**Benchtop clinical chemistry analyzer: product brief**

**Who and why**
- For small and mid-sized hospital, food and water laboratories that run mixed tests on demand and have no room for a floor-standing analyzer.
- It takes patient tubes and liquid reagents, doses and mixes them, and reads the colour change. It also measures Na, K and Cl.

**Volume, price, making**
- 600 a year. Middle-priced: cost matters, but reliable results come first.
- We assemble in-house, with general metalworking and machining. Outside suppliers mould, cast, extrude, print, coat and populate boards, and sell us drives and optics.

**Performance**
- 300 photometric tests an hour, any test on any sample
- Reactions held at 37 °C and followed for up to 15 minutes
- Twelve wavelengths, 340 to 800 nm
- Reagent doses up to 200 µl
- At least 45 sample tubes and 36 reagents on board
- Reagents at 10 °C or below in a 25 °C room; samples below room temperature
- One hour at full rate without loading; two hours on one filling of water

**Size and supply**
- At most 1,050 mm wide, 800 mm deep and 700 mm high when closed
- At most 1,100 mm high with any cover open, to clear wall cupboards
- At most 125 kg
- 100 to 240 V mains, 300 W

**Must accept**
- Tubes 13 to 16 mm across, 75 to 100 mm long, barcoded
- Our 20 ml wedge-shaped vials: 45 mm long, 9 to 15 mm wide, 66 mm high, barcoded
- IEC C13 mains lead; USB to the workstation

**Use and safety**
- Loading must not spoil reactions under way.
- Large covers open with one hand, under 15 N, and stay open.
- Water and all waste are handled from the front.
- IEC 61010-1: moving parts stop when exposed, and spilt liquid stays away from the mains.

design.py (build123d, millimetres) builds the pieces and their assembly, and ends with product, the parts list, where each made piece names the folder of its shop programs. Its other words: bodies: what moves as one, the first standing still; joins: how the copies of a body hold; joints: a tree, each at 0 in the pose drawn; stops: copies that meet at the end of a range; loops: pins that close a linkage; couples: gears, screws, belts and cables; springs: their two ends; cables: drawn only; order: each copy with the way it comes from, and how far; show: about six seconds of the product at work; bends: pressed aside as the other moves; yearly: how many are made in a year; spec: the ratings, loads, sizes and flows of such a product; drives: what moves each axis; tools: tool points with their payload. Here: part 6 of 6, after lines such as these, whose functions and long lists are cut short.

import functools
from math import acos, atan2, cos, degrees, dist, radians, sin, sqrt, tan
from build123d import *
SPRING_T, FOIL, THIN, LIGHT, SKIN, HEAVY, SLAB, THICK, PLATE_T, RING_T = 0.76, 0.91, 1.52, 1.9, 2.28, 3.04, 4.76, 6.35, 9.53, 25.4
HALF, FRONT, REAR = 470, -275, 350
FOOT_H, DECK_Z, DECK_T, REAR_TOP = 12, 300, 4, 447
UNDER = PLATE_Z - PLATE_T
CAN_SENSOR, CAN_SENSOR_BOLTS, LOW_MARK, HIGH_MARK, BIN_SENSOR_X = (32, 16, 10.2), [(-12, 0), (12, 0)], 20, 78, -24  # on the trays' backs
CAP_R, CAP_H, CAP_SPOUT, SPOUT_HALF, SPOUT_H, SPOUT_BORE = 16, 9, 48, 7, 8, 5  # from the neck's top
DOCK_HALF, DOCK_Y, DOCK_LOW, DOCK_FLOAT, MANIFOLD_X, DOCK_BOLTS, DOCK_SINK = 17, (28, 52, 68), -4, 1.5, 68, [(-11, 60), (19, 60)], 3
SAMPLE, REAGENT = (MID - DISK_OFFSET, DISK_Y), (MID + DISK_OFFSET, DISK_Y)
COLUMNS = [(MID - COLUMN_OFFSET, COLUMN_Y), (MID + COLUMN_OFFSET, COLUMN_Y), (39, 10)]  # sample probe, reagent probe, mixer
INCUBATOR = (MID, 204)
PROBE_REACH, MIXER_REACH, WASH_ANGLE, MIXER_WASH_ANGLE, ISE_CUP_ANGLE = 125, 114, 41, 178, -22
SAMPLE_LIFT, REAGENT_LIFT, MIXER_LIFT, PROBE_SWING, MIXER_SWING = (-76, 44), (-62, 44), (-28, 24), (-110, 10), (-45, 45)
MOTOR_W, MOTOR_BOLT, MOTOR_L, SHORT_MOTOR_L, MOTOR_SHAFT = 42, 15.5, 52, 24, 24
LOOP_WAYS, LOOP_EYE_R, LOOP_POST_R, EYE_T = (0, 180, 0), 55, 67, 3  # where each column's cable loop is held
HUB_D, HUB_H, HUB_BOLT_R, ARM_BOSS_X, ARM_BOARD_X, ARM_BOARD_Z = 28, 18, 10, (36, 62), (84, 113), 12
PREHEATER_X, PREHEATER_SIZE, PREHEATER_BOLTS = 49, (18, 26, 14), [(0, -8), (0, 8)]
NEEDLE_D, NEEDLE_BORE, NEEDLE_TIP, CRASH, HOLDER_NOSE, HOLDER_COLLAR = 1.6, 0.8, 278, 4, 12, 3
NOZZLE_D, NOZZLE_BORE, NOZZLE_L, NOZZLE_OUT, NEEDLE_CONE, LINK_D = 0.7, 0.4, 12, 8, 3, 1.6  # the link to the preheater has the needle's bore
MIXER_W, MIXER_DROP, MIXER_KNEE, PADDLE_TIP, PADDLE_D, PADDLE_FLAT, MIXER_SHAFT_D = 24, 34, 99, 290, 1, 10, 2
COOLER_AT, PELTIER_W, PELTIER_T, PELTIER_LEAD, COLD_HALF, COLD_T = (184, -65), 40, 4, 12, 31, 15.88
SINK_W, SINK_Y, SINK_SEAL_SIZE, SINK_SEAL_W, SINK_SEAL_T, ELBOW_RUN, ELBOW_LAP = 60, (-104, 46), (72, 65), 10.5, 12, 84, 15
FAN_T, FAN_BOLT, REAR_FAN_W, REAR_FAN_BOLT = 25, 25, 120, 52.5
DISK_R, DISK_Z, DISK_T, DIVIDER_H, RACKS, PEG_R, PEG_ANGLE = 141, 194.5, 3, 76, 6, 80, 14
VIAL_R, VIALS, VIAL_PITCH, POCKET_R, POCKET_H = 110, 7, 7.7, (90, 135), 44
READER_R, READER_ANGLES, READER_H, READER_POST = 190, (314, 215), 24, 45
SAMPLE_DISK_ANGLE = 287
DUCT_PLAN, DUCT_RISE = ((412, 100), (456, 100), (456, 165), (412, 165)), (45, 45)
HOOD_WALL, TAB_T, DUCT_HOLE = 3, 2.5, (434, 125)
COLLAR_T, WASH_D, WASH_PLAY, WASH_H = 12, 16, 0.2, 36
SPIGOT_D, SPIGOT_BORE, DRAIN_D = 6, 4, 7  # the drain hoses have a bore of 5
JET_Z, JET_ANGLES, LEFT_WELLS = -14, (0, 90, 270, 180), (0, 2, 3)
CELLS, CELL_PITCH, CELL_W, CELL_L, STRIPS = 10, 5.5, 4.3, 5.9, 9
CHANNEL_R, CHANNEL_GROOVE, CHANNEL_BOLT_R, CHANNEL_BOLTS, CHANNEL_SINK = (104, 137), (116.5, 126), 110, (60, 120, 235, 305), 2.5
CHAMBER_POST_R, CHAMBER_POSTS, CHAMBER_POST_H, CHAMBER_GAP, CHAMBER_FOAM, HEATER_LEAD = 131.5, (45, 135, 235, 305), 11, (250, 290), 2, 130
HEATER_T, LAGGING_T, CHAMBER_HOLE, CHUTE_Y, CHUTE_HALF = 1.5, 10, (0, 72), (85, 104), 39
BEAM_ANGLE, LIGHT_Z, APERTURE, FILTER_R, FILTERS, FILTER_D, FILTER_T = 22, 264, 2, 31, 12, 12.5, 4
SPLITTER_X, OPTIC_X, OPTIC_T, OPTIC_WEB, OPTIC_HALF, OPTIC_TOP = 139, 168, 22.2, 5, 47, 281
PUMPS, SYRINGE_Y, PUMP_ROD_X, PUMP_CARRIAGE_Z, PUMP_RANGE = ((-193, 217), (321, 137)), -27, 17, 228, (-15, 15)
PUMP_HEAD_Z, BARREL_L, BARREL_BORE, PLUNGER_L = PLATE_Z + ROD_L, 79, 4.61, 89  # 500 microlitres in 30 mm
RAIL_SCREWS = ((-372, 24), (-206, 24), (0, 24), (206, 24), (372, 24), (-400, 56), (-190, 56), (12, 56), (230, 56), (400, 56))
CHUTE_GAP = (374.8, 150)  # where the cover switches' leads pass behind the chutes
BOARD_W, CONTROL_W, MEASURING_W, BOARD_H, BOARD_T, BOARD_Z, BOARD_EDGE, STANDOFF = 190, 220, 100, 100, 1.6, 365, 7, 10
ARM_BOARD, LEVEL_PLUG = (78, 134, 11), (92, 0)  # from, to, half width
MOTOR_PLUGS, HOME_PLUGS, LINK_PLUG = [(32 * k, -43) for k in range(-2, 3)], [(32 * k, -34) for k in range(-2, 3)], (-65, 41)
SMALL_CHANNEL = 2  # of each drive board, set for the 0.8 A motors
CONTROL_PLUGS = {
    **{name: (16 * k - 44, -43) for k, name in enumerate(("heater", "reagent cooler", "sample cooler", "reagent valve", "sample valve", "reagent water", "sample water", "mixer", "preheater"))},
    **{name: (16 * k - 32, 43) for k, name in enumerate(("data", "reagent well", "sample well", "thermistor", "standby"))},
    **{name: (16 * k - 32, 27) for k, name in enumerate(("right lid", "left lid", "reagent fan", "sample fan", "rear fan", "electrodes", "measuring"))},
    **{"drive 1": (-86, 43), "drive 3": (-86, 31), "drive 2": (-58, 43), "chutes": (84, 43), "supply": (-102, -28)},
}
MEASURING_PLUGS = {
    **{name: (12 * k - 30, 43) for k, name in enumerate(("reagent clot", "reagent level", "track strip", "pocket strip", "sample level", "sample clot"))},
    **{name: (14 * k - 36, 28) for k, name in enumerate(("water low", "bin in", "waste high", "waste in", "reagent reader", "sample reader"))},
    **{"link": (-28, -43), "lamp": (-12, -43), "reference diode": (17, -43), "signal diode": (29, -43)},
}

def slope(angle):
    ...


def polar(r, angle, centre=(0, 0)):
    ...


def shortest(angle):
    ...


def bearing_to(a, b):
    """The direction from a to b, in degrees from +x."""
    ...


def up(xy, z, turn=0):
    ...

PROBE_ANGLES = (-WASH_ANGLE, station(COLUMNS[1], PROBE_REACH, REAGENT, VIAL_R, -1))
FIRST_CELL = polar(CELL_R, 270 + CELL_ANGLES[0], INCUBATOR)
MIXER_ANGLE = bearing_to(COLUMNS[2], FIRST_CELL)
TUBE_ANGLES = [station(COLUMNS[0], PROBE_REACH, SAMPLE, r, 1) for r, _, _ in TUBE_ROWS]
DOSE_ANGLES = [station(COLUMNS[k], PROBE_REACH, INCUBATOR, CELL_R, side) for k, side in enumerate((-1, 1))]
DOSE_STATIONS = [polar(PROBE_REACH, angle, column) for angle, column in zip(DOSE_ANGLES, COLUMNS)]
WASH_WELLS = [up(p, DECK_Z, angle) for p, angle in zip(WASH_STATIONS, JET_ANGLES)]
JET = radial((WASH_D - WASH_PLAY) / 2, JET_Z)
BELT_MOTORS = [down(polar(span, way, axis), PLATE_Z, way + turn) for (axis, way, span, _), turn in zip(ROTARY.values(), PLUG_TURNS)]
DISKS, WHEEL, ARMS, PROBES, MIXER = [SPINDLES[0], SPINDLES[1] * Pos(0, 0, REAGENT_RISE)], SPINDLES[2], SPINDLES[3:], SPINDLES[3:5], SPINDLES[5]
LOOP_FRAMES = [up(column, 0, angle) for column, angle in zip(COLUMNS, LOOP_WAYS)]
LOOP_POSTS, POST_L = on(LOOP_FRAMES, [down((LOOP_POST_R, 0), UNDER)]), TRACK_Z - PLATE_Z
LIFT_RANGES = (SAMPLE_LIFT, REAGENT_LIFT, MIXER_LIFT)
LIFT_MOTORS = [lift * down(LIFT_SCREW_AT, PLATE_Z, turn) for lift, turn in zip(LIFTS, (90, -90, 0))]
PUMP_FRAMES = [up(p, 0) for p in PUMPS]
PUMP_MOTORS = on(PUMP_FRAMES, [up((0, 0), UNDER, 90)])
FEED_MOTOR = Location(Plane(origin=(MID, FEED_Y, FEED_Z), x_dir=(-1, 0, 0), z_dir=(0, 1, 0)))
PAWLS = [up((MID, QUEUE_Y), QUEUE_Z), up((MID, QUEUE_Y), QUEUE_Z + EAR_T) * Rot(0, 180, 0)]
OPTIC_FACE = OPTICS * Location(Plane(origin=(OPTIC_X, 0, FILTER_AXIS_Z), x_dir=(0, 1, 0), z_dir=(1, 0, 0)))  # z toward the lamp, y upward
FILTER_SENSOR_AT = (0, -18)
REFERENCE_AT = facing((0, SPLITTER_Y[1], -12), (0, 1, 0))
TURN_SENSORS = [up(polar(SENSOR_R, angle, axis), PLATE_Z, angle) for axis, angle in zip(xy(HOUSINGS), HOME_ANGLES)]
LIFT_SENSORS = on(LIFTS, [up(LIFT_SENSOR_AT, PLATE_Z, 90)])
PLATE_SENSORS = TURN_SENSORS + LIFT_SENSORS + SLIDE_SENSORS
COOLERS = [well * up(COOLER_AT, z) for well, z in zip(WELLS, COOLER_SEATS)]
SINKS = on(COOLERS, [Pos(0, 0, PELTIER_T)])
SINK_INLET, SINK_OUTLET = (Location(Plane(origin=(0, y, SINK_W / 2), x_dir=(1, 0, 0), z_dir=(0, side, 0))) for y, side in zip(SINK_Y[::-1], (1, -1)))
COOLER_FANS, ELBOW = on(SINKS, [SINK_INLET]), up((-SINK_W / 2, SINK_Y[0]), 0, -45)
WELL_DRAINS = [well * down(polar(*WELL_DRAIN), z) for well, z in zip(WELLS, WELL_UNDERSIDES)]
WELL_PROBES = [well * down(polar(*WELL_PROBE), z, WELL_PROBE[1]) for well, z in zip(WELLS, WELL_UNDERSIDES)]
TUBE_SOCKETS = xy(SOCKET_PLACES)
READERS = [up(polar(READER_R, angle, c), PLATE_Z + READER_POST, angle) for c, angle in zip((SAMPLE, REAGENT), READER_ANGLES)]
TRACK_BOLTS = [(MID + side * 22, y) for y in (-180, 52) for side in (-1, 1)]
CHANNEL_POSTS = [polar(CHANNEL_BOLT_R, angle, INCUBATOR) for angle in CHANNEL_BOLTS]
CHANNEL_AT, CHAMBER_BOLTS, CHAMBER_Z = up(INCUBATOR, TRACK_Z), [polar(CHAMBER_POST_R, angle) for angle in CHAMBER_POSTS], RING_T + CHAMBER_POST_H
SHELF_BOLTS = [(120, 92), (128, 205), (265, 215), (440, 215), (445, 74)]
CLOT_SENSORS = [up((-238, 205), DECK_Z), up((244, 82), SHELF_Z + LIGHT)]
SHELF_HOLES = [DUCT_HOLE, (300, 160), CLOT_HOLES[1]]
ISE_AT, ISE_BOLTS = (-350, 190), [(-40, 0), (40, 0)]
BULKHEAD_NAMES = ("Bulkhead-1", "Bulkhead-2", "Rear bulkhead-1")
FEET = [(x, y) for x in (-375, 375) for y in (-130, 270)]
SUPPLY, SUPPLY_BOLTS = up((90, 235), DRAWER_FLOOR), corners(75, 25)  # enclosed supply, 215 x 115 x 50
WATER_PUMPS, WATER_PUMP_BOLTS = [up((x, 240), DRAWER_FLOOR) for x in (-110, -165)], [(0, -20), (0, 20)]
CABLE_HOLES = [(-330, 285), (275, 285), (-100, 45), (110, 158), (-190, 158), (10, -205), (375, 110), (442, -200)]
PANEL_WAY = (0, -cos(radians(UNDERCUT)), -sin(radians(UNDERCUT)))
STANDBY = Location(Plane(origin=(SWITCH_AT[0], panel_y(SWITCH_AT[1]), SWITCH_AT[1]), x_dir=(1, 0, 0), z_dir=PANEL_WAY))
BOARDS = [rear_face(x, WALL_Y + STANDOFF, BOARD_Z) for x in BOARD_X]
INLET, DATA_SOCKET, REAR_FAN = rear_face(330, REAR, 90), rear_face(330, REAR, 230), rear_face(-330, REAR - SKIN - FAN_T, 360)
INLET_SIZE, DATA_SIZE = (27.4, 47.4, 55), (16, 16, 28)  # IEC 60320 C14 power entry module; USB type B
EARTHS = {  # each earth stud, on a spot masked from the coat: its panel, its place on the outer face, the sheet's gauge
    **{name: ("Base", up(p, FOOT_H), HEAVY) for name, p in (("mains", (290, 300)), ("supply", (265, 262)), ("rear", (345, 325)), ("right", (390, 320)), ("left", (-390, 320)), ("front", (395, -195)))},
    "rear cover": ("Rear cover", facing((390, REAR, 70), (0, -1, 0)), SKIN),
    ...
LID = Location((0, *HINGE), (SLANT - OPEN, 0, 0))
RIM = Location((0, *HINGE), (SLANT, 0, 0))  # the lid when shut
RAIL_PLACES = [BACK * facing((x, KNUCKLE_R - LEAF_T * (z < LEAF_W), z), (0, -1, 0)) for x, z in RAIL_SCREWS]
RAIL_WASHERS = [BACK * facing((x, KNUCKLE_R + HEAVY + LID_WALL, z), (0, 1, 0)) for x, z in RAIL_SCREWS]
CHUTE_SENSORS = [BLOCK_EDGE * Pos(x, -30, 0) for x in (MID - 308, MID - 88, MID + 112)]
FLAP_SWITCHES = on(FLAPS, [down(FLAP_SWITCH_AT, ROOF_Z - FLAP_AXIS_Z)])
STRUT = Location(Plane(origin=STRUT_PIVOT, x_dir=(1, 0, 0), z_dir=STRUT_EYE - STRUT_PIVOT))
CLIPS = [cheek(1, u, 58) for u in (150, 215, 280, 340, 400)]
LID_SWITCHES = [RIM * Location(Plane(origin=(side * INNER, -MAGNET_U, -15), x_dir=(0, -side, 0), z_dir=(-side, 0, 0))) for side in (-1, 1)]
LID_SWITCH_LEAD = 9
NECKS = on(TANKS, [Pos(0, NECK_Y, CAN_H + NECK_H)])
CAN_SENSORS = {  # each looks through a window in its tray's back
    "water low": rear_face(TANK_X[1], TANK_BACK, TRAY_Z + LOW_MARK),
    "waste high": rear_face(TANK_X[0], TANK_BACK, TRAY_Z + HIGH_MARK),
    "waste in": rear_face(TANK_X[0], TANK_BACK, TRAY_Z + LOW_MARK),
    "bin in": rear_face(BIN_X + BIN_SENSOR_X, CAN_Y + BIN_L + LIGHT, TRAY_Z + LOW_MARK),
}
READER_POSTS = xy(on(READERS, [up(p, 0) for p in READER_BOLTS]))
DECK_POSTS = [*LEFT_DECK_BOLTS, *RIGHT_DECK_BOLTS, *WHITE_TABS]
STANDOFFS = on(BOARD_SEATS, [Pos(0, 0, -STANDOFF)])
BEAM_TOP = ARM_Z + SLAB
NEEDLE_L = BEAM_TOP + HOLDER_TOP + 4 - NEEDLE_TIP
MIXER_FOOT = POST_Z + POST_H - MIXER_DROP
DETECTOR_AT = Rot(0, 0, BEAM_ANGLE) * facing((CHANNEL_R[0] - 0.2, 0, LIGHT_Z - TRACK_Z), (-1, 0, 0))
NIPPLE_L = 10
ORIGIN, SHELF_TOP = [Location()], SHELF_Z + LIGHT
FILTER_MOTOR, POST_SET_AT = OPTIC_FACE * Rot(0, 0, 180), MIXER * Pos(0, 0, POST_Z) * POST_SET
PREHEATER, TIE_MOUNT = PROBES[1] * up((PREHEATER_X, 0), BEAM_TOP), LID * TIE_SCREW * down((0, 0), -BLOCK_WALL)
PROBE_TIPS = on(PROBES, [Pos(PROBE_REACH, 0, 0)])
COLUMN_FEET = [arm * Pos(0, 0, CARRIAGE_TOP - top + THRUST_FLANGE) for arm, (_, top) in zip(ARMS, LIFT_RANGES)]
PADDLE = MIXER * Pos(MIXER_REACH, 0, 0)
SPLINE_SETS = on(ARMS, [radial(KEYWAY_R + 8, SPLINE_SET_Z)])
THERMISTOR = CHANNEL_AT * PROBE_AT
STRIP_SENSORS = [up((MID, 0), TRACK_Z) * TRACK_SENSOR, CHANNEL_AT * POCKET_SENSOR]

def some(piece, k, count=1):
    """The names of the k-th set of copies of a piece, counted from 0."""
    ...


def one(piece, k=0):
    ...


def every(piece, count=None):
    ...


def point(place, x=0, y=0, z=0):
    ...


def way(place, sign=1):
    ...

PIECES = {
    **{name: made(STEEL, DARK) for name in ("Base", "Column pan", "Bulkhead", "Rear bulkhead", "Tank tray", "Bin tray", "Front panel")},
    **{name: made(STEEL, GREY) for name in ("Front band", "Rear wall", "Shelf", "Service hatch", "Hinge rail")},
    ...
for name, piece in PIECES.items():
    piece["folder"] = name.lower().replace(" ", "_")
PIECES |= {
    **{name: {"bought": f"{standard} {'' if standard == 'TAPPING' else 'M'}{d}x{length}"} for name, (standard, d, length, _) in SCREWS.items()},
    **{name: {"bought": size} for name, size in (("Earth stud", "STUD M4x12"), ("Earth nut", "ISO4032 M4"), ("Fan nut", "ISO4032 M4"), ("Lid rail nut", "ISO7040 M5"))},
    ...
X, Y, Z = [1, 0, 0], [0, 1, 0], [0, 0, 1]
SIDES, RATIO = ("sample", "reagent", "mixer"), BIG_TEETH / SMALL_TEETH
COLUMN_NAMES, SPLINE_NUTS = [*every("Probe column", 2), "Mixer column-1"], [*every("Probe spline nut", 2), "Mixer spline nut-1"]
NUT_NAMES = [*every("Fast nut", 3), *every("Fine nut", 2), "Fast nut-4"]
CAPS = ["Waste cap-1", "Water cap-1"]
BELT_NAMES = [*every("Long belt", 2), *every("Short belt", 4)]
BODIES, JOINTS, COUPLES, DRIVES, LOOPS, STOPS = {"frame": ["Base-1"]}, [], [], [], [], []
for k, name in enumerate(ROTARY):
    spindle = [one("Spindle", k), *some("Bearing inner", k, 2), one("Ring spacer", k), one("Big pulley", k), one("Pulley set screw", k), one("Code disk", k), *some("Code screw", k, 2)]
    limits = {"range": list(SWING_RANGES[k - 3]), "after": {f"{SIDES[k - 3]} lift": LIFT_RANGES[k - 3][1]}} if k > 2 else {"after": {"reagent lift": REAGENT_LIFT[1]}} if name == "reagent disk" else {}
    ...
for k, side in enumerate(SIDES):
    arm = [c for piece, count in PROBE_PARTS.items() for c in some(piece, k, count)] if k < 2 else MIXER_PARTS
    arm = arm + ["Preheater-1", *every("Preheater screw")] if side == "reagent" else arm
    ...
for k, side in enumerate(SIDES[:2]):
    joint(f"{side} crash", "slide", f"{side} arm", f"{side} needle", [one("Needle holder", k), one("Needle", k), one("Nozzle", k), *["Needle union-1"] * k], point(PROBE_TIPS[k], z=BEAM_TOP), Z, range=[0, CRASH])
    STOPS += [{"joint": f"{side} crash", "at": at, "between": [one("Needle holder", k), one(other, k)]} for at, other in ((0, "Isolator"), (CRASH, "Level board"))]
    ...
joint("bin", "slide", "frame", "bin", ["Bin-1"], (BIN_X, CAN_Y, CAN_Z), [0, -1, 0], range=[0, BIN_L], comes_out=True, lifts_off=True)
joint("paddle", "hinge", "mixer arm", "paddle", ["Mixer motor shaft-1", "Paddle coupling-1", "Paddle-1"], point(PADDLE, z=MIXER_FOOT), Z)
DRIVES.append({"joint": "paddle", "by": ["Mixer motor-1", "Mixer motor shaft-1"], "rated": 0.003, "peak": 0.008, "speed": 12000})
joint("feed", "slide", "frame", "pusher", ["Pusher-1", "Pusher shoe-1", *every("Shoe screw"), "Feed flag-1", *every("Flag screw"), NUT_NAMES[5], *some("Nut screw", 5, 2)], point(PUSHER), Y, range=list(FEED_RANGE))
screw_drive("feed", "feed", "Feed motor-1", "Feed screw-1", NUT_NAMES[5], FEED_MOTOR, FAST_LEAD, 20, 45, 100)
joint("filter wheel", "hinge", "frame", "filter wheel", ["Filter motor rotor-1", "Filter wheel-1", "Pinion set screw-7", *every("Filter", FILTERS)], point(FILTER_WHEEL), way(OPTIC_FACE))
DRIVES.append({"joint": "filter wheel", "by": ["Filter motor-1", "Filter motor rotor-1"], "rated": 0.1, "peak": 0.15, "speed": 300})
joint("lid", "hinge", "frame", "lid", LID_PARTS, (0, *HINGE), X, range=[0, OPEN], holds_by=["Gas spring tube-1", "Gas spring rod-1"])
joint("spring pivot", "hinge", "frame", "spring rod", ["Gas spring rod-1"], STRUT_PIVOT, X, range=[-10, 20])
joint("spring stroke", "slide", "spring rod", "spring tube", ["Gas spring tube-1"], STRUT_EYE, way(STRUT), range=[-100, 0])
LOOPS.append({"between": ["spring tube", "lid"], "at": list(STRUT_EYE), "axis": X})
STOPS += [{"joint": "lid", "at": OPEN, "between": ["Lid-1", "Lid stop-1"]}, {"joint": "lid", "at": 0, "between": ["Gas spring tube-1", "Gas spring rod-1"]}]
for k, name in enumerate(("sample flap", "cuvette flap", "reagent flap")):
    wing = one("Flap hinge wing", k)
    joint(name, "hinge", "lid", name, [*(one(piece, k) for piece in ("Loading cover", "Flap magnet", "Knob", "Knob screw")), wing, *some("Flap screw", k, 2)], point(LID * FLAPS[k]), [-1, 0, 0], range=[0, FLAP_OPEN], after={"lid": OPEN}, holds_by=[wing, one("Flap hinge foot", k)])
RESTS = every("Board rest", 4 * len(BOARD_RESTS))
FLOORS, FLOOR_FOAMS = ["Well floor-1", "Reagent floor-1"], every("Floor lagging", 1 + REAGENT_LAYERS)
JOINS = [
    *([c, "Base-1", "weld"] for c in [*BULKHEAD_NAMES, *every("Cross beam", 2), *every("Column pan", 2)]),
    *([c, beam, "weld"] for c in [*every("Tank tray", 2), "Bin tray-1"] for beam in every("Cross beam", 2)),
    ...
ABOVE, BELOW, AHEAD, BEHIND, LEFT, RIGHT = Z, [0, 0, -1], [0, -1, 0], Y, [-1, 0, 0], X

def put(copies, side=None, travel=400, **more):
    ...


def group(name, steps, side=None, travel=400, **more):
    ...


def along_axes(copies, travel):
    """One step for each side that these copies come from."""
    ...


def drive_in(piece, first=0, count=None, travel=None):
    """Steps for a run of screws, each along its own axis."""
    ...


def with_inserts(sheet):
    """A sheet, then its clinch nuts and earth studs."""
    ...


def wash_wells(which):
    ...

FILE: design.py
def cartridge(k):
    outer, inner = some("Bearing outer", k, 2), some("Bearing inner", k, 2)
    pulley = put(one("Big pulley", k)) + put(one("Code disk", k), ABOVE) + drive_in("Code screw", 2 * k, 2)
    steps = put(one("Spindle", k)) + put([outer[1], inner[1]], BELOW) + put(one("Ring spacer", k), BELOW) + put(one("Bearing housing", k), BELOW) + put([outer[0], inner[0]], BELOW)
    steps += group(f"pulley {k + 1}", pulley, BELOW) + drive_in("Pulley set screw", k, 1)
    motor = put([one("Belt motor", k), one("Belt motor rotor", k)]) + put(one("Small pulley", k), BELOW) + drive_in("Pinion set screw", k, 1)
    fitted = group(f"cartridge {k + 1}", steps, BELOW) + drive_in("Cartridge screw", 3 * k, 3) + group(f"belt motor {k + 1}", motor, ABOVE) + drive_in("Motor screw", 4 * k, 4)
    if k > 2:
        fitted += put([COLUMN_NAMES[k - 3], SPLINE_NUTS[k - 3]], ABOVE) + put(one("Spline set screw", k - 3), way(SPLINE_SETS[k - 3]), 30)
    return fitted + put(BELT_NAMES[k], in_place="wound")


def lift(k):
    carriage = put(one("Lift carriage", k)) + put([one("Thrust outer", k), one("Thrust inner", k)], ABOVE) + put(one("Guide bush", k), BELOW)
    return put(one("Guide rod", k), BELOW) + drive_in("Rod screw", k, 1) + group(f"carriage {k + 1}", carriage, BELOW) + put(one("Column circlip", k), BELOW) + put(NUT_NAMES[k], BELOW) + drive_in("Nut screw", 2 * k, 2)


def syringe_pump(k):
    """Nut and plunger find their own places, and are screwed fast last: the plunger's screw through the hole of the home sensor."""
    carriage = put(one("Pump carriage", k)) + put([one("Guide bush", 3 + 2 * k), one("Guide bush", 4 + 2 * k)], BELOW)
    head = put(one("Pump head", k)) + put(one("Valve", k), ABOVE) + drive_in("Valve screw", 2 * k, 2)
    steps = put(some("Pump rod", k, 2), ABOVE) + drive_in("Rod screw", 3 + 2 * k, 2) + group(f"pump carriage {k + 1}", carriage, ABOVE) + put(NUT_NAMES[3 + k], ABOVE) + drive_in("Nut screw", 6 + 2 * k, 2)
    steps += put([one("Syringe barrel", k), one("Syringe plunger", k)], ABOVE) + group(f"pump head {k + 1}", head, ABOVE) + drive_in("Rod screw", 7 + 2 * k, 2)
    return steps + drive_in("Plunger screw", k, 1, 100) + put(one("Slide sensor", k), BELOW)


def in_turn(copies, side):
    return [step for copy in copies for step in put(copy, side)]


def cooler(k, sink_screw):
    steps = in_turn([one("Peltier frame", k), one("Peltier module", k), one("Heat sink", k)], ABOVE) + put(some("Insulating washer", k, 2), BELOW) + put(some("Wave washer", k, 2), BELOW)
    return steps + drive_in(sink_screw) + put(one("Fan", k), way(COOLER_FANS[k])) + drive_in("Fan screw", 4 * k, 4) + put([one("Drain nipple", k), one("Well thermistor", k)], BELOW)


def sample_well():
    steps = put("Well floor-1") + put(["Well collar-1", "Sample wall-1"], ABOVE) + put(["Sample jacket-1", "Cold block-1"], ABOVE) + drive_in("Cold block screw") + in_turn(every("Cooler lagging", 2), ABOVE)
    steps += cooler(0, "Sink screw") + put("Sink elbow-1", way(SINKS[0] * SINK_OUTLET)) + drive_in("Elbow screw") + put(FLOOR_FOAMS[0], BELOW)
    return put(every("Well spacer", 4), ABOVE) + group("sample well", steps, ABOVE) + drive_in("Well screw") + put("Disk-1", ABOVE) + drive_in("Disk screw")


def reagent_well():
    steps = put("Reagent floor-1") + put(["Well collar-2", "Reagent wall-1"], ABOVE) + in_turn(["Reader pane-1", "Reagent jacket-1", "Outer jacket-1", "Tongue lagging-1"], ABOVE)
    steps += cooler(1, "Short sink screw") + in_turn(FLOOR_FOAMS[1:], BELOW)
    return put(every("Long well spacer", 4), ABOVE) + group("reagent well", steps, ABOVE) + drive_in("Long well screw") + in_turn(["Disk riser-1", "Disk-2"], ABOVE) + drive_in("Riser screw")


def dock(k):
    right, left = some("Tank catch", k, 2)
    return group(f"dock {k + 1}", put(one("Tank dock", k)) + put(right, RIGHT) + put(left, LEFT) + drive_in("Catch screw", 4 * k, 4), BELOW)


def probe_arm(k):
    needle = put(one("Needle holder", k)) + put(one("Needle", k), ABOVE) + put(one("Nozzle", k), BELOW)
    steps = put(one("Arm beam", k)) + put([one("Arm hub", k), one("Isolator", k)], ABOVE) + drive_in("Hub screw", 3 * k, 3) + put(some("Level board spacer", k, 2), ABOVE) + group(f"needle {k + 1}", needle, ABOVE)
    steps += put(one("Crash spring", k), ABOVE) + put(one("Level board", k), ABOVE) + drive_in("Level board screw", 2 * k, 2)
    steps += put(["Preheater-1", "Needle union-1"], ABOVE) + drive_in("Preheater screw") if k == 1 else []
    return group(f"arm {k + 1}", steps, ABOVE) + drive_in("Hub set screw", k, 1) + put(one("Arm cover", k), ABOVE) + drive_in("Arm cover screw", 2 * k, 2)


LAMPWARD, MOTORWARD, ROOFWARD, INWARD = way(OPTIC_FACE), way(OPTIC_FACE, -1), way(LID), way(LID, -1)
FILTER_STEPS = put("Filter wheel-1") + put(every("Filter", FILTERS), LAMPWARD)
SPLITTER_STEPS = put("Splitter block-1") + put("Beam splitter-1", LAMPWARD) + put("Photodiode-2", ABOVE)
PHOTOMETER = put("Optical block-1") + put("Lens-1", LAMPWARD) + put(["Filter motor-1", "Filter motor rotor-1"], MOTORWARD) + group("splitter", SPLITTER_STEPS, MOTORWARD) + drive_in("Optic screw", 0, 6)
PHOTOMETER += group("filters", FILTER_STEPS + drive_in("Pinion set screw", 6, 1), LAMPWARD) + put("Lamp plate-1", LAMPWARD) + drive_in("Optic screw", 6, 4) + put(["Flash lamp-1", "Filter sensor-1"], LAMPWARD) + drive_in("Lamp screw")
FEED = put("Feed bracket-1") + put(["Feed motor-1", "Feed screw-1"], AHEAD) + drive_in("Feed motor screw")
FEED += group("pusher", put("Pusher-1") + put(NUT_NAMES[5], BEHIND) + drive_in("Nut screw", 10, 2) + put("Feed flag-1", BELOW) + drive_in("Flag screw"), BEHIND)
CHANNEL = put("Heating channel-1") + put("Heater-1", BELOW) + put("Channel lagging-1", BELOW) + put(every("Chamber spacer", len(CHAMBER_POSTS)), ABOVE)
CHANNEL += along_axes([("Thermistor-1", way(THERMISTOR)), ("Strip sensor-1", way(STRIP_SENSORS[1])), ("Photodiode-1", MOTORWARD)], 60)
MECHANISM = [
    *put("Main plate-1"),
    *put(["Spring bracket-1", *every("Plate grommet", len(CABLE_HOLES))], ABOVE),
    *drive_in("Strut screw"),
    *(step for k in range(3) for step in put([one("Lift motor", k), one("Lift screw", k)], ABOVE)),
    *(step for k in range(2) for step in put([one("Syringe motor", k), one("Syringe screw", k)], BELOW)),
    *drive_in("Motor screw", 4 * len(BELT_MOTORS)),
    *put(every("Home sensor", len(TURN_SENSORS)) + every("Lift sensor", len(LIFT_SENSORS)), ABOVE),
    *put("Slide sensor-3", BELOW),
    *(step for k in range(6) for step in cartridge(k)),
    *(step for k in range(3) for step in lift(k)),
    *(step for k in range(2) for step in syringe_pump(k) + dock(k)),
    *sample_well(),
    *reagent_well(),
    *put([one("Short spacer", len(TRACK_BOLTS) + k) for k in range(len(LOOP_POSTS))], BELOW),
    *drive_in("Dock screw"),
    *put(every("Cable eye", len(LOOP_POSTS)), BELOW),
    *drive_in("Cable eye screw"),
    *group("feed", FEED, ABOVE),
    *put("Waste chute-1", ABOVE),
    *drive_in("Bracket screw"),
    *put(every("Short spacer", len(TRACK_BOLTS)) + every("Reader spacer", len(READER_POSTS)) + every("Insulating spacer", len(CHANNEL_POSTS)), ABOVE),
    *put("Track-1", AHEAD),
    *drive_in("Track screw"),
    *put("Track sensor-1", path=[[0, 0, -12], [-32, 0, 0], [0, 0, 200]]),
    *put(["Pusher shoe-1", *every("Queue pawl", len(PAWLS))], ABOVE),
    *drive_in("Shoe screw"),
    *drive_in("Pawl screw"),
    *put(every("Barcode reader", 2), ABOVE),
    *drive_in("Reader screw"),
    *group("channel", CHANNEL, ABOVE),
    *drive_in("Channel screw"),
    *put("Channel jacket-1", ABOVE),
    *group("photometer", PHOTOMETER, path=[[10 * v for v in LAMPWARD], [0, 0, 400]]),
    *drive_in("Optic foot screw"),
    *put("Wheel hub-1", ABOVE),
    *group("wheel", put("Incubator wheel-1") + put("Detent ring-1", ABOVE) + drive_in("Detent screw"), ABOVE),
    *drive_in("Wheel screw"),
    *put(every("Cuvette strip", STRIPS), ABOVE),
    *group("chamber roof", put("Incubator cover-1") + put("Cover lagging-1", ABOVE), ABOVE),
    *drive_in("Chamber screw"),
    *put(every("Deck spacer", len(DECK_POSTS)) + every("Shelf spacer", len(SHELF_BOLTS)), ABOVE),
]
SHELF = with_inserts("Shelf-1") + put(every("Grommet", len(SHELF_HOLES)), ABOVE) + put(["Drip rail-1", "Tube guide-1", "Clot sensor-2"], ABOVE) + drive_in("Rail screw") + drive_in("Shelf fitting screw")
DECK = put("Left deck-1") + put(["Splash collar-1", "Clot sensor-1", "Electrode unit-1"], ABOVE) + wash_wells(LEFT_WELLS) + drive_in("Deck fitting screw")
REAR_WALL = with_inserts("Rear wall-1") + put(every("Standoff", len(STANDOFFS)), AHEAD) + put([*RESTS, "Board prop-1"], BEHIND) + drive_in("Wall screw")
REAR_WALL += put([*every("Drive board", 3), "Control board-1", "Measuring board-1"], BEHIND) + drive_in("Board screw")
REAR_COVER = with_inserts("Rear cover-1") + put(["Mains inlet-1", "Data socket-1"], BEHIND) + drive_in("Socket screw") + put("Rear fan-1", AHEAD) + drive_in("Rear fan screw") + put(every("Fan nut", 4), AHEAD)
MIXER_HEAD = put("Mixer beam-1") + put(["Mixer motor-1", "Mixer motor shaft-1"], ABOVE) + drive_in("Mixer motor screw") + put("Paddle coupling-1", BELOW) + put("Paddle-1", BELOW)
CHUTE_BLOCK = put("Chute block-1") + put(every("Chute sensor", 3), way(LID * CHUTE_SENSORS[0])) + drive_in("Chute sensor screw") + put("Tie mount-1", way(TIE_MOUNT)) + drive_in("Tie screw")
FORWARD = way(LID * RAIL_PLACES[0])
LID_STEPS = put("Lid-1") + in_turn(["Window seal-1", "Window-1", "Window frame-1"], INWARD) + drive_in("Window screw") + put(every("Flap switch", 3), INWARD) + drive_in("Flap switch screw")
for k in range(3):
    cover = put(one("Loading cover", k), INWARD) + drive_in("Flap screw", 2 * k, 2) + put(one("Flap magnet", k), INWARD) + put(one("Knob", k), ROOFWARD) + drive_in("Knob screw", k, 1)
    LID_STEPS += group(f"flap {k + 1}", put([one("Flap hinge foot", k), one("Flap hinge wing", k)]) + cover, ROOFWARD)
LID_STEPS += drive_in("Flap hinge screw") + group("rail", put("Hinge rail-1") + put("Torsion bar-1", FORWARD) + put("Spring lug-1", FORWARD), INWARD) + put(["Fixed leaf-1", "Lid leaf-1"], path=[[5 * v for v in FORWARD], [100 * v for v in INWARD]]) + drive_in("Lid rail screw")
for piece in ("Lid rail sleeve", "Lid rail washer", "Lid rail nut"):
    LID_STEPS += put(every(piece, len(RAIL_SCREWS)), way(LID * RAIL_WASHERS[0]))
LID_STEPS += group("chute block", CHUTE_BLOCK, INWARD) + drive_in("Chute block screw") + put(every("Lid magnet", 2) + every("Cable clip", len(CLIPS)), INWARD)
LID_STEPS += put("Nose guard-1", INWARD)
ORDER = [
    *with_inserts("Base-1"),
    *put(every("Column pan", 2), BELOW, 40),
    *(step for c in BULKHEAD_NAMES for step in group(c.lower(), with_inserts(c), ABOVE)),
    *put(every("Cross beam", 2), ABOVE),
    *put([*every("Tank tray", 2), "Bin tray-1"], ABOVE),
    *put(every("Foot", len(FEET)), BELOW, 40),
    *put(every("Level sensor", 2) + every("Presence sensor", 2), BEHIND, 40),
    *drive_in("Can sensor screw"),
    *put("Pillar-1", ABOVE),
    *drive_in("Pillar screw"),
    *put("Supply shield-1", ABOVE),
    *drive_in("Shield screw"),
    *group("mechanism", MECHANISM, ABOVE),
    *drive_in("Plate screw"),
    *put(every("Sample rack", RACKS) + every("Reagent rack", RACKS), ABOVE),
    *put(every("Sample tube", len(TUBE_SOCKETS)) + every("Tube sleeve", len(TUBE_SOCKETS)) + every("Vial", VIALS), ABOVE),
    *group("front band", with_inserts("Front band-1") + put("Sink seal-1", BEHIND), AHEAD),
    *group("shelf", SHELF, ABOVE),
    *drive_in("Shelf screw"),
    *put("Cable duct-1", ABOVE),
    *drive_in("Grey hood screw", 2),
    *put(["Gas spring rod-1", "Gas spring tube-1"], way(STRUT)),
    *put("Spring pin-1", RIGHT, 30),
    *group("left deck", DECK, ABOVE),
    *group("right deck", put("Right deck-1") + wash_wells([1]), ABOVE),
    *drive_in("Deck screw"),
    *group("rear wall", REAR_WALL, ABOVE),
    *group("left side", with_inserts("Left side-1") + put("Lid switch-1", RIGHT) + drive_in("Lid switch screw", 0, 2) + put("Lid stop-1", way(RIM)), LEFT),
    *group("right side", with_inserts("Right side-1") + put("Lid switch-2", LEFT) + drive_in("Lid switch screw", 2, 2) + put("Lid stop-2", way(RIM)), RIGHT),
    *drive_in("Side screw"),
    *group("front panel", with_inserts("Front panel-1") + put("Standby switch-1", PANEL_WAY), AHEAD),
    *drive_in("Panel screw"),
    *drive_in("Toe screw"),
    *put("Sample cover-1", ABOVE),
    *group("reagent cover", put("Reagent cover-1") + put("Reagent lagging-1", BELOW), ABOVE),
    *group("reagent hatch", put("Reagent hatch-1") + put("Hatch lagging-1", BELOW), ABOVE),
    *group("service hatch", put("Service hatch-1") + put("Service lagging-1", BELOW), path=[[0, 0, 20], [-40, 0, 0], [0, 0, 300]]),
    *drive_in("Service screw"),
    *group("mixer post", put("Mixer post-1") + put("Post insert-1", way(POST_SET_AT)), ABOVE),
    *drive_in("Post set screw"),
    *group("mixer head", MIXER_HEAD, ABOVE),
    *drive_in("Mixer beam screw"),
    *put("Cable bush-1", ABOVE),
    *(step for k in range(2) for step in probe_arm(k)),
    *group("supply", put("Supply drawer-1") + put("Power supply-1", ABOVE) + drive_in("Unit screw", 0, 4), BEHIND),
    *group("pumps", put("Pump drawer-1") + put(every("Water pump", 2), ABOVE) + drive_in("Unit screw", 4, 4), BEHIND),
    *drive_in("Drawer screw"),
    *group("rear cover", REAR_COVER, BEHIND),
    *drive_in("Rear screw"),
    *group("lid", LID_STEPS, ABOVE),
    *drive_in("Leaf screw"),
    *put("Spring pin-2", RIGHT, 100),
    *put("Spring pin nut-1", LEFT, 100),
    *put(["White hood-1", "Grey hood-1"], path=[[0, 0, 100], [0, -550, 0]]),
    *drive_in("White hood screw"),
    *drive_in("Grey hood screw", 0, 2),
    *(step for k in range(2) for step in group(f"tank {k + 1}", put(one("Tank", k)) + group(f"cap {k + 1}", put(CAPS[k]) + put(one("Cap seal", k), BELOW), ABOVE), AHEAD)),
    *put("Bin-1", AHEAD, 450),
]

#
# Mains, 100 to 240 V 3.5 A: inlet (switch, two fuses, filter) > supply; earth: inlet > a stud in the base that it has to itself; from other studs, a lead to the supply and a strap to each of the six steel panels
# +24 V, 14.6 A: supply > control board, where each branch has its own fuse: heater 2.1 A, two coolers 1.7 A each, preheater, pumps, valves, mixer, fans, sensors, electrodes, lamp
# +24 V for the motors, 5 A: two relays on the control board, each with a soft start, a contact that is read back, and a transistor that cuts a welded one off; the RS-485 bus runs in the same cables
#   the lid's two switches in series hold the relay of drive board 2 (incubator, filter wheel, syringes), so that reactions are read on while a loading cover is open
#   the three covers' switches, in series after them, hold the relay of drive boards 1 and 3 (needles, mixer, disks, feed)
#   when the sensor of the cuvette chute sees a hand or a strip, the incubator waits with a pocket before the track until that cover is shut again
# +5 V, 1 A on each board: its own converter > controller, encoders, home sensors, and on the measuring board level boards, readers and the clot, strip and container sensors
# Each stepper has a TMC2226 on the drive board that AXES names, one cable for coils and encoder, and one for its home sensor; the middle channels are set to 0.8 A, the others to 1.5 A
# The incubator, the preheater and each cooled well are held by a thermistor of their own; a cooler is switched off when its fan's tacho stops
# Two of the fifteen channels are spare. Every other load and sensor has its output or input on the control or the measuring board, at the plug of its name
# Water: right tank > dock > pump > valve > syringe's manifold > clot sensor > hollow column > (preheater >) needle, and pump > each wash well's jet; 7 ml a test
# A dose of reagent, 240 ul at most, is drawn on by 125 ul of air: that is more than needle and link hold (115 ul), so all of it lies in the preheater while the arm swings
# Waste falls from the wash wells, and through non-return valves from the cooled wells, to the dock of the left tank; the electrode unit pumps its own
# The pumps stop while the waste tank is out or full or the water is low, and the feed while the bin is out
# The leads and tubes of supply and pumps are unplugged through the open rear before a drawer is pulled

AXES = {  # motor, its length, home sensor, drive board, channel
    "sample disk": (BELT_MOTORS[0], MOTOR_L, 0, 0, 4), "sample lift": (LIFT_MOTORS[0], MOTOR_L, 6, 0, 3), "feed": (FEED_MOTOR, SHORT_MOTOR_L, 11, 0, SMALL_CHANNEL),
    "sample swing": (BELT_MOTORS[3], MOTOR_L, 3, 0, 1), "mixer swing": (BELT_MOTORS[5], MOTOR_L, 5, 0, 0),
    "sample syringe": (PUMP_MOTORS[0], MOTOR_L, 9, 1, 4), "incubator": (BELT_MOTORS[2], MOTOR_L, 2, 1, 3), "filter wheel": (FILTER_MOTOR, SHORT_MOTOR_L, 12, 1, SMALL_CHANNEL), "reagent syringe": (PUMP_MOTORS[1], MOTOR_L, 10, 1, 0),
    "reagent swing": (BELT_MOTORS[4], MOTOR_L, 4, 2, 4), "reagent lift": (LIFT_MOTORS[1], MOTOR_L, 7, 2, 3), "mixer lift": (LIFT_MOTORS[2], MOTOR_L, 8, 2, 1), "reagent disk": (BELT_MOTORS[1], MOTOR_L, 1, 2, 0),
}  # fmt: skip
ROUTES = {
    "bin in": "y292 z148 x0 y340 x40 z x y", "chutes": "x208 y z384 x z", "data": "z x y", "drive 1": "y280 z432 x y304 z y", "drive 2": "z436 x z", "drive 3": "z372 x z", "earth": "y256 x y z",
    "electrode calibrant": "z x-184 y x", "electrode drain": "z196 y160 x-188 z144 y68 z x-204 y x", "electrode sample": "x-256 y x z", "electrodes": "z288 x-400 y252 z308 x y288 z y",
    "feed": "x-92 y4 z196 y x z", "feed home": "z152 x-96 y44 z192 y292 x z y", "filter wheel": "x-12 y x z", "filter wheel home": "y332 x z y", "front band earth": "x428 y x446 z160 x z",
    "front panel earth": "x y-172 z44 y z", "heater": "y332 z300 x y z", "incubator": "y x z", "incubator home": "z228 x-96 y288 x z y", "jet 1": "y164 x-192 z188 x y z",
    "jet 2": "y176 x-84 z124 x104 y160 z236 y76 z x y", "jet 3": "x-124 y20 z x-100 y x", "lamp": "z x y", "left lid": "z284 y248 z308 x140 y288 x z y", "left side earth": "y344 x y z",
    "mains": "y z x", "measuring": "y292 x z y", "mixer": "z156 y164 x104 z196 y280 z304 x z y", "mixer lift": "z192 x y284 z y", "mixer lift home": "z284 x140 y248 z304 x y z",
    "mixer swing": "x-116 z256 y68 x y284 z y", "mixer swing home": "x-96 y x-280 z x", "pocket strip": "x4 y276 x-16 z236 y340 x32 z x y", "preheater": "z168 y156 x108 z204 y284 z x y",
    "reagent clot": "z284 y244 z300 x32 y z x", "reagent cooler": "x452 y248 z292 x y z", "reagent disk": "x z288 y z", "reagent disk home": "y76 z288 x396 y z x", "reagent fan": "x408 y304 x z y",
    "reagent level": "z168 y164 x112 z196 y292 x100 z x y", "reagent lift": "z284 x y z", "reagent lift home": "z280 x y288 z y", "reagent pressure": "x-32 y280 z168 x276 z236 y160 x300 z x y",
    "reagent probe tube": "y152 x108 z196 y80 x z304 y100 z332 y z", "reagent reader": "x28 z280 y64 x136 y252 z312 x y z", "reagent suction": "z120 x156 y-4 x332 y z x",
    "reagent swing": "y188 x y z", "reagent swing home": "z284 x236 y z x", "reagent syringe": "y316 x y340 z y", "reagent syringe home": "x268 y284 z x y",
    "reagent syringe tube": "x328 z340 x304 z y x", "reagent valve": "y156 z336 y120 z288 x184 y x z", "reagent water": "y296 z144 x4 y340 x z288 y z", "reagent well": "x24 z284 y56 x144 y280 z x y",
    "rear cover earth": "z44 x y z", "rear fan": "x z y", "rear wall earth": "y344 x z48 y z", "reference diode": "z304 x y288 z y", "right lid": "z288 y288 z x y", "right side earth": "y344 x y z",
    "sample clot": "z288 y z432 x z", "sample cooler": "y244 z308 x y z", "sample disk": "z280 x-412 y z x", "sample disk home": "y-248 x-408 z284 y x z",
    "sample fan": "y-124 z288 y256 z304 x y288 z y", "sample level": "z152 x-188 y156 z192 x-148 y284 z x y", "sample lift": "z288 x y z", "sample lift home": "z228 x-364 z284 y z x",
    "sample pressure": "y156 x-192 z276 x-220 y x-192 z304 x-216 z x", "sample probe tube": "y160 x-192 z192 x y z", "sample reader": "x-68 y28 x-92 z224 y336 z x y",
    "sample suction": "x-104 z108 y-148 z x y", "sample swing": "y168 x y z", "sample swing home": "z288 y92 x-300 y z x", "sample syringe": "y300 x-252 y340 z x y",
    "sample syringe home": "x-244 y340 x z y", "sample syringe tube": "z384 y188 x z y", "sample valve": "x-220 y180 z296 x-168 z272 y244 z296 x y z",
    "sample water": "y296 x-132 z140 y340 z300 y x88 z x", "sample well": "x-76 z204 y-20 x60 z288 y80 x156 y260 z y x", "signal diode": "x-20 y276 z236 x-68 y344 z x y",
    "standby": "y316 z164 x y340 z y", "supply": "x y340 z y", "supply earth": "z56 x z y", "thermistor": "x-40 y280 x-20 z232 y336 x z y", "track strip": "x-160 y260 z400 x y z",
    "waste high": "y68 x-184 y156 z192 y244 z300 x y z", "waste in": "y16 x-124 z192 x-92 y340 z x y", "water low": "y96 x108 y164 z196 y288 z304 x z y",
}  # fmt: skip
FALLS = {  # the drains slope all the way to the dock
    "drain 1": [(-126, 24, 210), (-126, 24, 166), (-200, -114, 162)],
    "drain 2": [(92, 22, 234), (65, -6, 216), (16, -62, 204), (-86, -173, 194), (-114, -183, 165)],
    "drain 3": [(-118, 19, 220), (-118, 21, 166), (-190, -116, 162)],
    "sample well drain": [(-158, -142, 164), (-178, -130, 162)],
    "reagent well drain": [(100, -33, 169), (60, -60, 167), (-170, -118, 163), (-188, -127, 162)],
}
WIRE, TUBE, EARTH = "#3a3d40 rubber", "#e8e6dc plastic", "#9bb82e rubber"  # sheathed cable, tubing, earth wire
TWIN = "#a8231c rubber", "black rubber"  # two cores side by side
WITH_TACHO = (*TWIN, "#d9b520 rubber")
CABLES = []


def terminal(place, at, toward, reach=13):
    """Where a lead ends on a part, and a point so far out from there."""
    return [Vector(*point(place, *at)), Vector(*point(place, *(a + reach * t for a, t in zip(at, toward))))]


def plug(board, at, reach=15):
    return terminal(BOARDS[board], (*at, BOARD_T + 7), Z, reach)


def bent(points, r):
    """Close points along straight runs, whose corners are rounded."""
    points = [p for p, before in zip(points, [None, *points]) if before is None or (p - before).length > 0.01]
    out = [points[0]]
    for a, b, c in zip(points, points[1:], [*points[2:], None]):
        into, onward = (b - a).normalized(), ((c - b).normalized() if c is not None else (b - a).normalized())
        half = into.get_angle(onward) / 2
        back = min(r * slope(half), (b - out[-1]).length, (c - b).length) if half > 1 else 0
        start, run = out[-1], b - into * back - out[-1]
        count = round(run.length / (2 * r))
        out += [start + run * (k + 1) / count for k in range(count)] or [start + run] * (run.length > 1)
        if back:
            out += [b + (onward - into).normalized() * back * slope(half / 2), b + onward * back]
    return out


def run(body, d, points):
    return [[body, [round(v, 2) for v in p]] for p in bent(points, 3 * d)]


def lay(course, d, finish):
    """One strand for each colour, side by side."""
    colours = [finish] if isinstance(finish, str) else finish
    for k, colour in enumerate(colours):
        core = d / len(colours)
        shift = 0.8 * core * ((len(colours) - 1) / 2 - k)
        CABLES.append({"d": core, "finish": colour, "through": [[body, [round(v + shift, 2) for v in p], *rest] for body, p, *rest in course]})


def lead(name, d, start, end, finish=WIRE, before=()):
    """From one terminal along its route or its fall to the other; a route names each leg's axis, and where it ends if that isn't at the far terminal."""
    points = list(start)
    points += [Vector(*p) for p in FALLS.get(name, ())]
    for leg in ROUTES.get(name, "").split():
        here, axis = list(points[-1]), "xyz".index(leg[0])
        here[axis] = int(leg[1:]) if leg[1:] else list(end[-1])[axis]
        points.append(Vector(*here))
    course = [*before, *run("frame", d, points + end[::-1])]
    if before:
        course[len(before)].append([round(v, 3) for v in (start[1] - start[0]).normalized()])
    lay(course, d, finish)


def past_bosses(k, z, y):
    """The way along an arm, beside its cover's bosses."""
    return [Vector(*point(ARMS[k], x, y, z)) for x in (ARM_BOSS_X[1] + 10, ARM_BOSS_X[0] - 10)]


def through_column(name, k, d, inside, offset, end, finish=WIRE):
    """From a part on an arm down the hollow column, and in a slack loop to its eye under the main plate."""
    carried = run(f"{SIDES[k]} arm", d, [*inside, Vector(*point(ARMS[k], *offset, inside[-1].Z)), Vector(*point(COLUMN_FEET[k], *offset, -9))])
    carried[-1].append(BELOW)
    lead(name, d, terminal(LOOP_FRAMES[k], (LOOP_EYE_R + offset[0], offset[1], UNDER - POST_L - 9), Z, 22), end, finish, before=carried)


def control(name):
    return plug(3, CONTROL_PLUGS[name])


def measuring(name):
    return plug(4, MEASURING_PLUGS[name])


lead("mains", 6, terminal(INLET, (0, 12, -INLET_SIZE[2]), BELOW, 19), terminal(SUPPLY, (107.5, -25, 30), X, 19))
lead("earth", 3, terminal(INLET, (0, -12, -INLET_SIZE[2]), BELOW), terminal(EARTHS["mains"][1], (0, -3.5, HEAVY + 3), AHEAD), EARTH)
lead("supply earth", 3, terminal(EARTHS["supply"][1], (-4, 0, HEAVY + 3), LEFT), terminal(SUPPLY, (107.5, 0, 15), X), EARTH)
for panel, stud, toward in (("rear cover", "rear", X), ("right side", "right", X), ("rear wall", "right", LEFT), ("left side", "left", LEFT), ("front panel", "front", X), ("front band", "front", LEFT)):
    lead(f"{panel} earth", 3, terminal(EARTHS[panel][1], (3.6, 0, SKIN + 3.7), Z, 16), terminal(EARTHS[stud][1], (3.7 * toward[0], 3.7 * toward[1], HEAVY + 3), toward), EARTH)
lead("supply", 6, terminal(SUPPLY, (107.5, 35, 35), X, 19), plug(3, CONTROL_PLUGS["supply"], 20))
for k in range(3):
    lead(f"drive {k + 1}", 5, plug(k, LINK_PLUG, 18), plug(3, CONTROL_PLUGS[f"drive {k + 1}"], 18))
lead("measuring", 4, control("measuring"), measuring("link"))
HOME_SENSORS = [*PLATE_SENSORS, OPTIC_FACE * up(FILTER_SENSOR_AT, OPTIC_T + HEAVY)]
for name, (motor, length, k, board, channel) in AXES.items():
    lead(name, 4, terminal(motor, (MOTOR_W / 2 + 5, 0, 6.5 - length), X), plug(board, MOTOR_PLUGS[channel]))
    under_well = terminal(HOME_SENSORS[k], (6, 0, 2.5), X, 116) + terminal(HOME_SENSORS[k], (134, 0, 12), X)[:1]
    lead(f"{name} home", 3, under_well if k < 2 else terminal(HOME_SENSORS[k], (0, 0, 4.5), Z), plug(board, HOME_PLUGS[channel]))
for k, side in enumerate(SIDES[:2]):
    valve, clot, pump, outward = PUMP_FRAMES[k] * Pos(0, SYRINGE_Y, PUMP_HEAD_Z + PLATE_T), CLOT_SENSORS[k], WATER_PUMPS[1 - k], (Y, LEFT)[k]
    ports = [((x, 7, z), (-16, x, z))[k] for x, z in ((-3.5, 14), (3.5, 22))]
    lead(f"{side} cooler", 3, terminal(COOLERS[k], (PELTIER_LEAD, -PELTIER_W / 2, PELTIER_T / 2), AHEAD, 23) + terminal(COOLERS[k], (PELTIER_LEAD, -55, -6), X)[:1], control(f"{side} cooler"), TWIN)
    lead(f"{side} well", 2, terminal(WELL_PROBES[k], (4, 0, 2.5), X, 28), control(f"{side} well"), TWIN)
    lead(f"{side} fan", 3, terminal(COOLER_FANS[k], (0, SINK_W / 2, FAN_T / 2), Y), control(f"{side} fan"), WITH_TACHO)
    lead(f"{side} reader", 3, terminal(READERS[k], (13, 0, READER_H / 2), X), measuring(f"{side} reader"))
    lead(f"{side} water", 3, terminal(pump, (0, 35, 20), Y), control(f"{side} water"), TWIN)
    lead(f"{side} valve", 3, terminal(valve, (0, 10, 24), Y), control(f"{side} valve"), TWIN)
    lead(f"{side} clot", 3, terminal(clot, ports[0], outward, 11), measuring(f"{side} clot"))
    lead(f"{side} suction", 4, terminal(pump, (-10, -35, 40), AHEAD), terminal(NECKS[1], (MANIFOLD_X, DOCK_Y[1] + 4 + 8 * k, CAP_H / 2), X), TUBE)
    lead(f"{side} pressure", 3, terminal(pump, (10, -35, 40), AHEAD), terminal(valve, (7, 11, 7), Y), TUBE)
    lead(f"{side} syringe tube", 2.5, terminal(valve, (-7, 11, 7), Y), terminal(clot, (8, 0, 56), Z), TUBE)
    needle, level = terminal(PROBE_TIPS[k], (0, 0, NEEDLE_TIP + NEEDLE_L - 2), Z, 12), terminal(PROBES[k], (*LEVEL_PLUG, BEAM_TOP + ARM_BOARD_Z + BOARD_T + 4), Z, 9)
    tube = needle + past_bosses(k, needle[-1].Z, 6)
    if side == "reagent":
        warm, tube = (terminal(PREHEATER, (x, 7, PREHEATER_SIZE[2]), Z, needle[-1].Z - BEAM_TOP - PREHEATER_SIZE[2]) for x in (5, -5))
        lay(run("reagent arm", LINK_D, needle + past_bosses(k, needle[-1].Z, 7)[:1] + warm[::-1]), LINK_D, TUBE)
        tube += past_bosses(k, needle[-1].Z, 7)[1:]
    through_column(f"{side} probe tube", k, 2.5, tube, (0, 1.5), terminal(clot, ports[1], outward, 11), TUBE)
    through_column(f"{side} level", k, 2, level + past_bosses(k, level[-1].Z, -6), (0, -1.5), measuring(f"{side} level"))
    edge = ("left", "right")[k]
    lead(f"{edge} lid", 3, terminal(LID_SWITCHES[k], (16 - 32 * k, 0, LID_SWITCH_LEAD), (X, LEFT)[k], 11), control(f"{edge} lid"), TWIN)
JETS, ELECTRODES = [terminal(well * JET, (0, 0, NIPPLE_L), Z) for well in WASH_WELLS], up(ISE_AT, DECK_Z)
SPIGOTS = [terminal(well, (0, 0, -WASH_H - 7), BELOW, 12) for well in WASH_WELLS]
PORTS = [terminal(NECKS[0], (x, DOCK_Y[2], CAP_H / 2), Y, 14) for x in (27, 36, 45, 54, 62)]
END_PORT = terminal(NECKS[0], (MANIFOLD_X, sum(DOCK_Y[1:]) / 2, CAP_H / 2), X, 20)
for k, (pump, z, port) in enumerate(((1, 28, PORTS[1]), (0, 28, END_PORT), (1, 16, PORTS[2]))):
    lead(f"jet {k + 1}", 3, terminal(WATER_PUMPS[pump], (10, -35, z), AHEAD), JETS[k], TUBE)
    lead(f"drain {k + 1}", DRAIN_D, SPIGOTS[k], port, TUBE)
for k in range(2):
    lead(f"{SIDES[k]} well drain", 5, terminal(WELL_DRAINS[k], (0, 0, NIPPLE_L - 1), Z, 8), PORTS[4 - k], TUBE)
lead("electrode sample", SPIGOT_BORE, SPIGOTS[3], terminal(ELECTRODES, (55, 2, 30), X, 14), TUBE)
lead("electrode calibrant", 3, terminal(ELECTRODES, (55, 13, 30), X, 14), JETS[3], TUBE)
lead("electrode drain", 3, terminal(ELECTRODES, (55, 8, 50), X, 20), PORTS[0], TUBE)
for name, place in CAN_SENSORS.items():
    lead(name, 3, terminal(place, (0, 0, CAN_SENSOR[2]), Z), measuring(name))
lead("heater", 4, terminal(CHANNEL_AT * Rot(0, 0, HEATER_LEAD), (CHANNEL_R[1] - 1, 0, -HEATER_T / 2 + 1.5), X, 18), control("heater"))
lead("thermistor", 2, terminal(THERMISTOR, (0, 0, 4.5), Z), control("thermistor"), TWIN)
lead("track strip", 2, terminal(STRIP_SENSORS[0], (0, 0, 4.5), Z), measuring("track strip"))
lead("pocket strip", 2, terminal(STRIP_SENSORS[1], (0, 0, 4.5), Z), measuring("pocket strip"))
lead("signal diode", 3, terminal(CHANNEL_AT * DETECTOR_AT, (0, 0, 4.5), Z), measuring("signal diode"))
lead("reference diode", 3, terminal(OPTIC_FACE * Pos(0, FILTER_R, 0) * REFERENCE_AT, (0, 0, 4.5), Z), measuring("reference diode"))
lead("lamp", 4, terminal(OPTIC_FACE, (0, FILTER_R, OPTIC_T + HEAVY + 37), Z), measuring("lamp"))
lead("electrodes", 4, terminal(ELECTRODES, (-55, -15, 40), LEFT, 20), control("electrodes"))
lead("rear fan", 3, terminal(REAR_FAN, (-REAR_FAN_W / 2, 0, FAN_T / 2), LEFT), control("rear fan"), WITH_TACHO)
lead("data", 4, terminal(DATA_SOCKET, (0, 0, -DATA_SIZE[2]), BELOW), control("data"))
lead("standby", 3, terminal(STANDBY, (0, 0, -17), BELOW), control("standby"), TWIN)
motor_lead = terminal(PADDLE, (0, 0, MIXER_FOOT + HEAVY + 25), Z, 24)
through_column("mixer", 2, 2, motor_lead, (0, 0), control("mixer"), TWIN)
through_column("preheater", 1, 2, terminal(PREHEATER, (-PREHEATER_SIZE[0] / 2, -9, 10), LEFT, 14) + [Vector(*point(PREHEATER, -31, -9, 24.5))], (2.2, -0.3), control("preheater"))

# The lid's cable hangs in clips along its right cheek, and goes on to the covers' switches and from sensor to sensor; each sensor counts, on a core of its own, what passes its chute
LID_RUN = [*terminal(LID * CHUTE_SENSORS[2], (14, 14, 8), X, 20), *(Vector(*point(LID * CHUTE_SENSORS[2], x, 36, 8)) for x in (50, 240))]
LID_RUN += [Vector(*point(LID, *p)) for p in ((330, -420, 125), (440, -415, 115))] + [Vector(*point(LID * clip, z=6.5)) for clip in CLIPS[::-1]]
lead("chutes", 5, terminal(up(DUCT_HOLE, SHELF_TOP), (0, 0, DUCT_RISE[0] + 25), BELOW, DUCT_RISE[0] + 42), control("chutes"), TUBE, before=run("lid", 5, LID_RUN))
for sensor_at, after in zip(CHUTE_SENSORS, CHUTE_SENSORS[1:]):
    lay(run("lid", 3, terminal(LID * sensor_at, (6, 21, 8), Y) + terminal(LID * after, (-6, 21, 8), Y)[::-1]), 3, WIRE)
SWITCH_LEADS = [[terminal(LID * switch, (0, y, 11), Z, 18) for y in (-8, 8)] for switch in FLAP_SWITCHES]
lay(run("lid", 2, [*terminal(LID * CHUTE_SENSORS[2], (0, 0, 0), BELOW, 14), Vector(*point(TIE_MOUNT, z=9)), *terminal(LID * FLAP_SWITCHES[1], (0, 0, 11), Z)[::-1]]), 2, TWIN)
for start, end in ((SWITCH_LEADS[1][0], SWITCH_LEADS[0][0]), (SWITCH_LEADS[1][1], SWITCH_LEADS[2][0])):
    behind_chutes = [Vector(*point(LID, p.X, -CHUTE_GAP[0], CHUTE_GAP[1])) for p in (start[0], end[0])]
    lay(run("lid", 2, start + behind_chutes + end[::-1]), 2, TWIN)

# ---- one test: draw reagent and sample, dose both into a cell, stir, read, and feed a strip

LIFTED = {f"{side} lift": top for side, (_, top) in zip(SIDES, LIFT_RANGES)}
TO_TUBE = shortest(bearing_to(SAMPLE, polar(PROBE_REACH, TUBE_ANGLES[1], COLUMNS[0])) - SAMPLE_DISK_ANGLE - 180)
TO_DOSE = [shortest(angle - start) for angle, start in zip(DOSE_ANGLES, PROBE_ANGLES)]
CELL_TO = [shortest(bearing_to(INCUBATOR, place) - bearing_to(INCUBATOR, FIRST_CELL)) for place in DOSE_STATIONS]
SHOW = [
    {"move": LIFTED | {"reagent lift": -57, "reagent syringe": 14, "sample disk": TO_TUBE, "feed": -240}, "seconds": 0.8},
    {"move": {"reagent syringe": 2, "sample swing": TUBE_ANGLES[1] - PROBE_ANGLES[0], "filter wheel": 120}, "seconds": 0.6},
    {"move": LIFTED | {"sample lift": -40, "sample syringe": -7}, "seconds": 0.6},
    {"move": LIFTED | {"reagent syringe": -5.5, "reagent swing": TO_DOSE[1], "incubator": CELL_TO[1], "feed": -100}, "seconds": 0.6},
    {"move": {"reagent lift": -8, "reagent syringe": 14, "sample swing": TO_DOSE[0], "reagent disk": 60}, "seconds": 0.7},
    {"move": LIFTED | {"sample disk": TO_TUBE + 120}, "seconds": 0.4},
    {"move": {"incubator": CELL_TO[0], "reagent swing": 0, "feed": 0}, "seconds": 0.6},
    {"move": {"sample lift": -8, "sample syringe": 0}, "seconds": 0.4},
    {"move": LIFTED, "seconds": 0.3},
    {"move": {"incubator": 0, "sample swing": 0}, "seconds": 0.5},
    {"move": {"mixer lift": -27, "sample lift": 0, "paddle": 1080}, "seconds": 0.5},
    {"move": {"mixer lift": MIXER_LIFT[1], "paddle": 2160}, "seconds": 0.4},
    {"move": {"mixer swing": MIXER_WASH_ANGLE - MIXER_ANGLE, "incubator": 120, "filter wheel": 360, "reagent disk": 0}, "seconds": 0.7},
]

product = {
    "name": "Benchtop clinical chemistry analyzer",
    "yearly": 600,
    "pieces": PIECES,
    "bodies": BODIES,
    "joins": JOINS,
    "joints": JOINTS,
    "stops": STOPS,
    "loops": LOOPS,
    "couples": COUPLES,
    "drives": DRIVES,
    "springs": [{"copy": one("Crash spring", k), "from": [f"{side} needle", point(PROBE_TIPS[k], z=BEAM_TOP + HOLDER_COLLAR)], "to": [f"{side} arm", point(PROBE_TIPS[k], z=BEAM_TOP + ARM_BOARD_Z)]} for k, side in enumerate(SIDES[:2])],
    "tools": [{"on": one("Nozzle", k), "at": point(PROBE_TIPS[k], z=NEEDLE_TIP), "payload_kg": 0.001} for k in range(2)] + [{"on": "Paddle-1", "at": point(PADDLE, z=PADDLE_TIP), "payload_kg": 0.001}],
    "bends": [[one("Tank catch", k), CAPS[k // 2]] for k in range(4)],
    "cables": CABLES,
    "order": ORDER,
    "show": SHOW,
    "spec": {"size": [2 * HALF, None, None], "grams": 110000, "volts": 230, "watts": 300, "hot": {"Heater-1": 40, "Preheater-1": 40}},
}
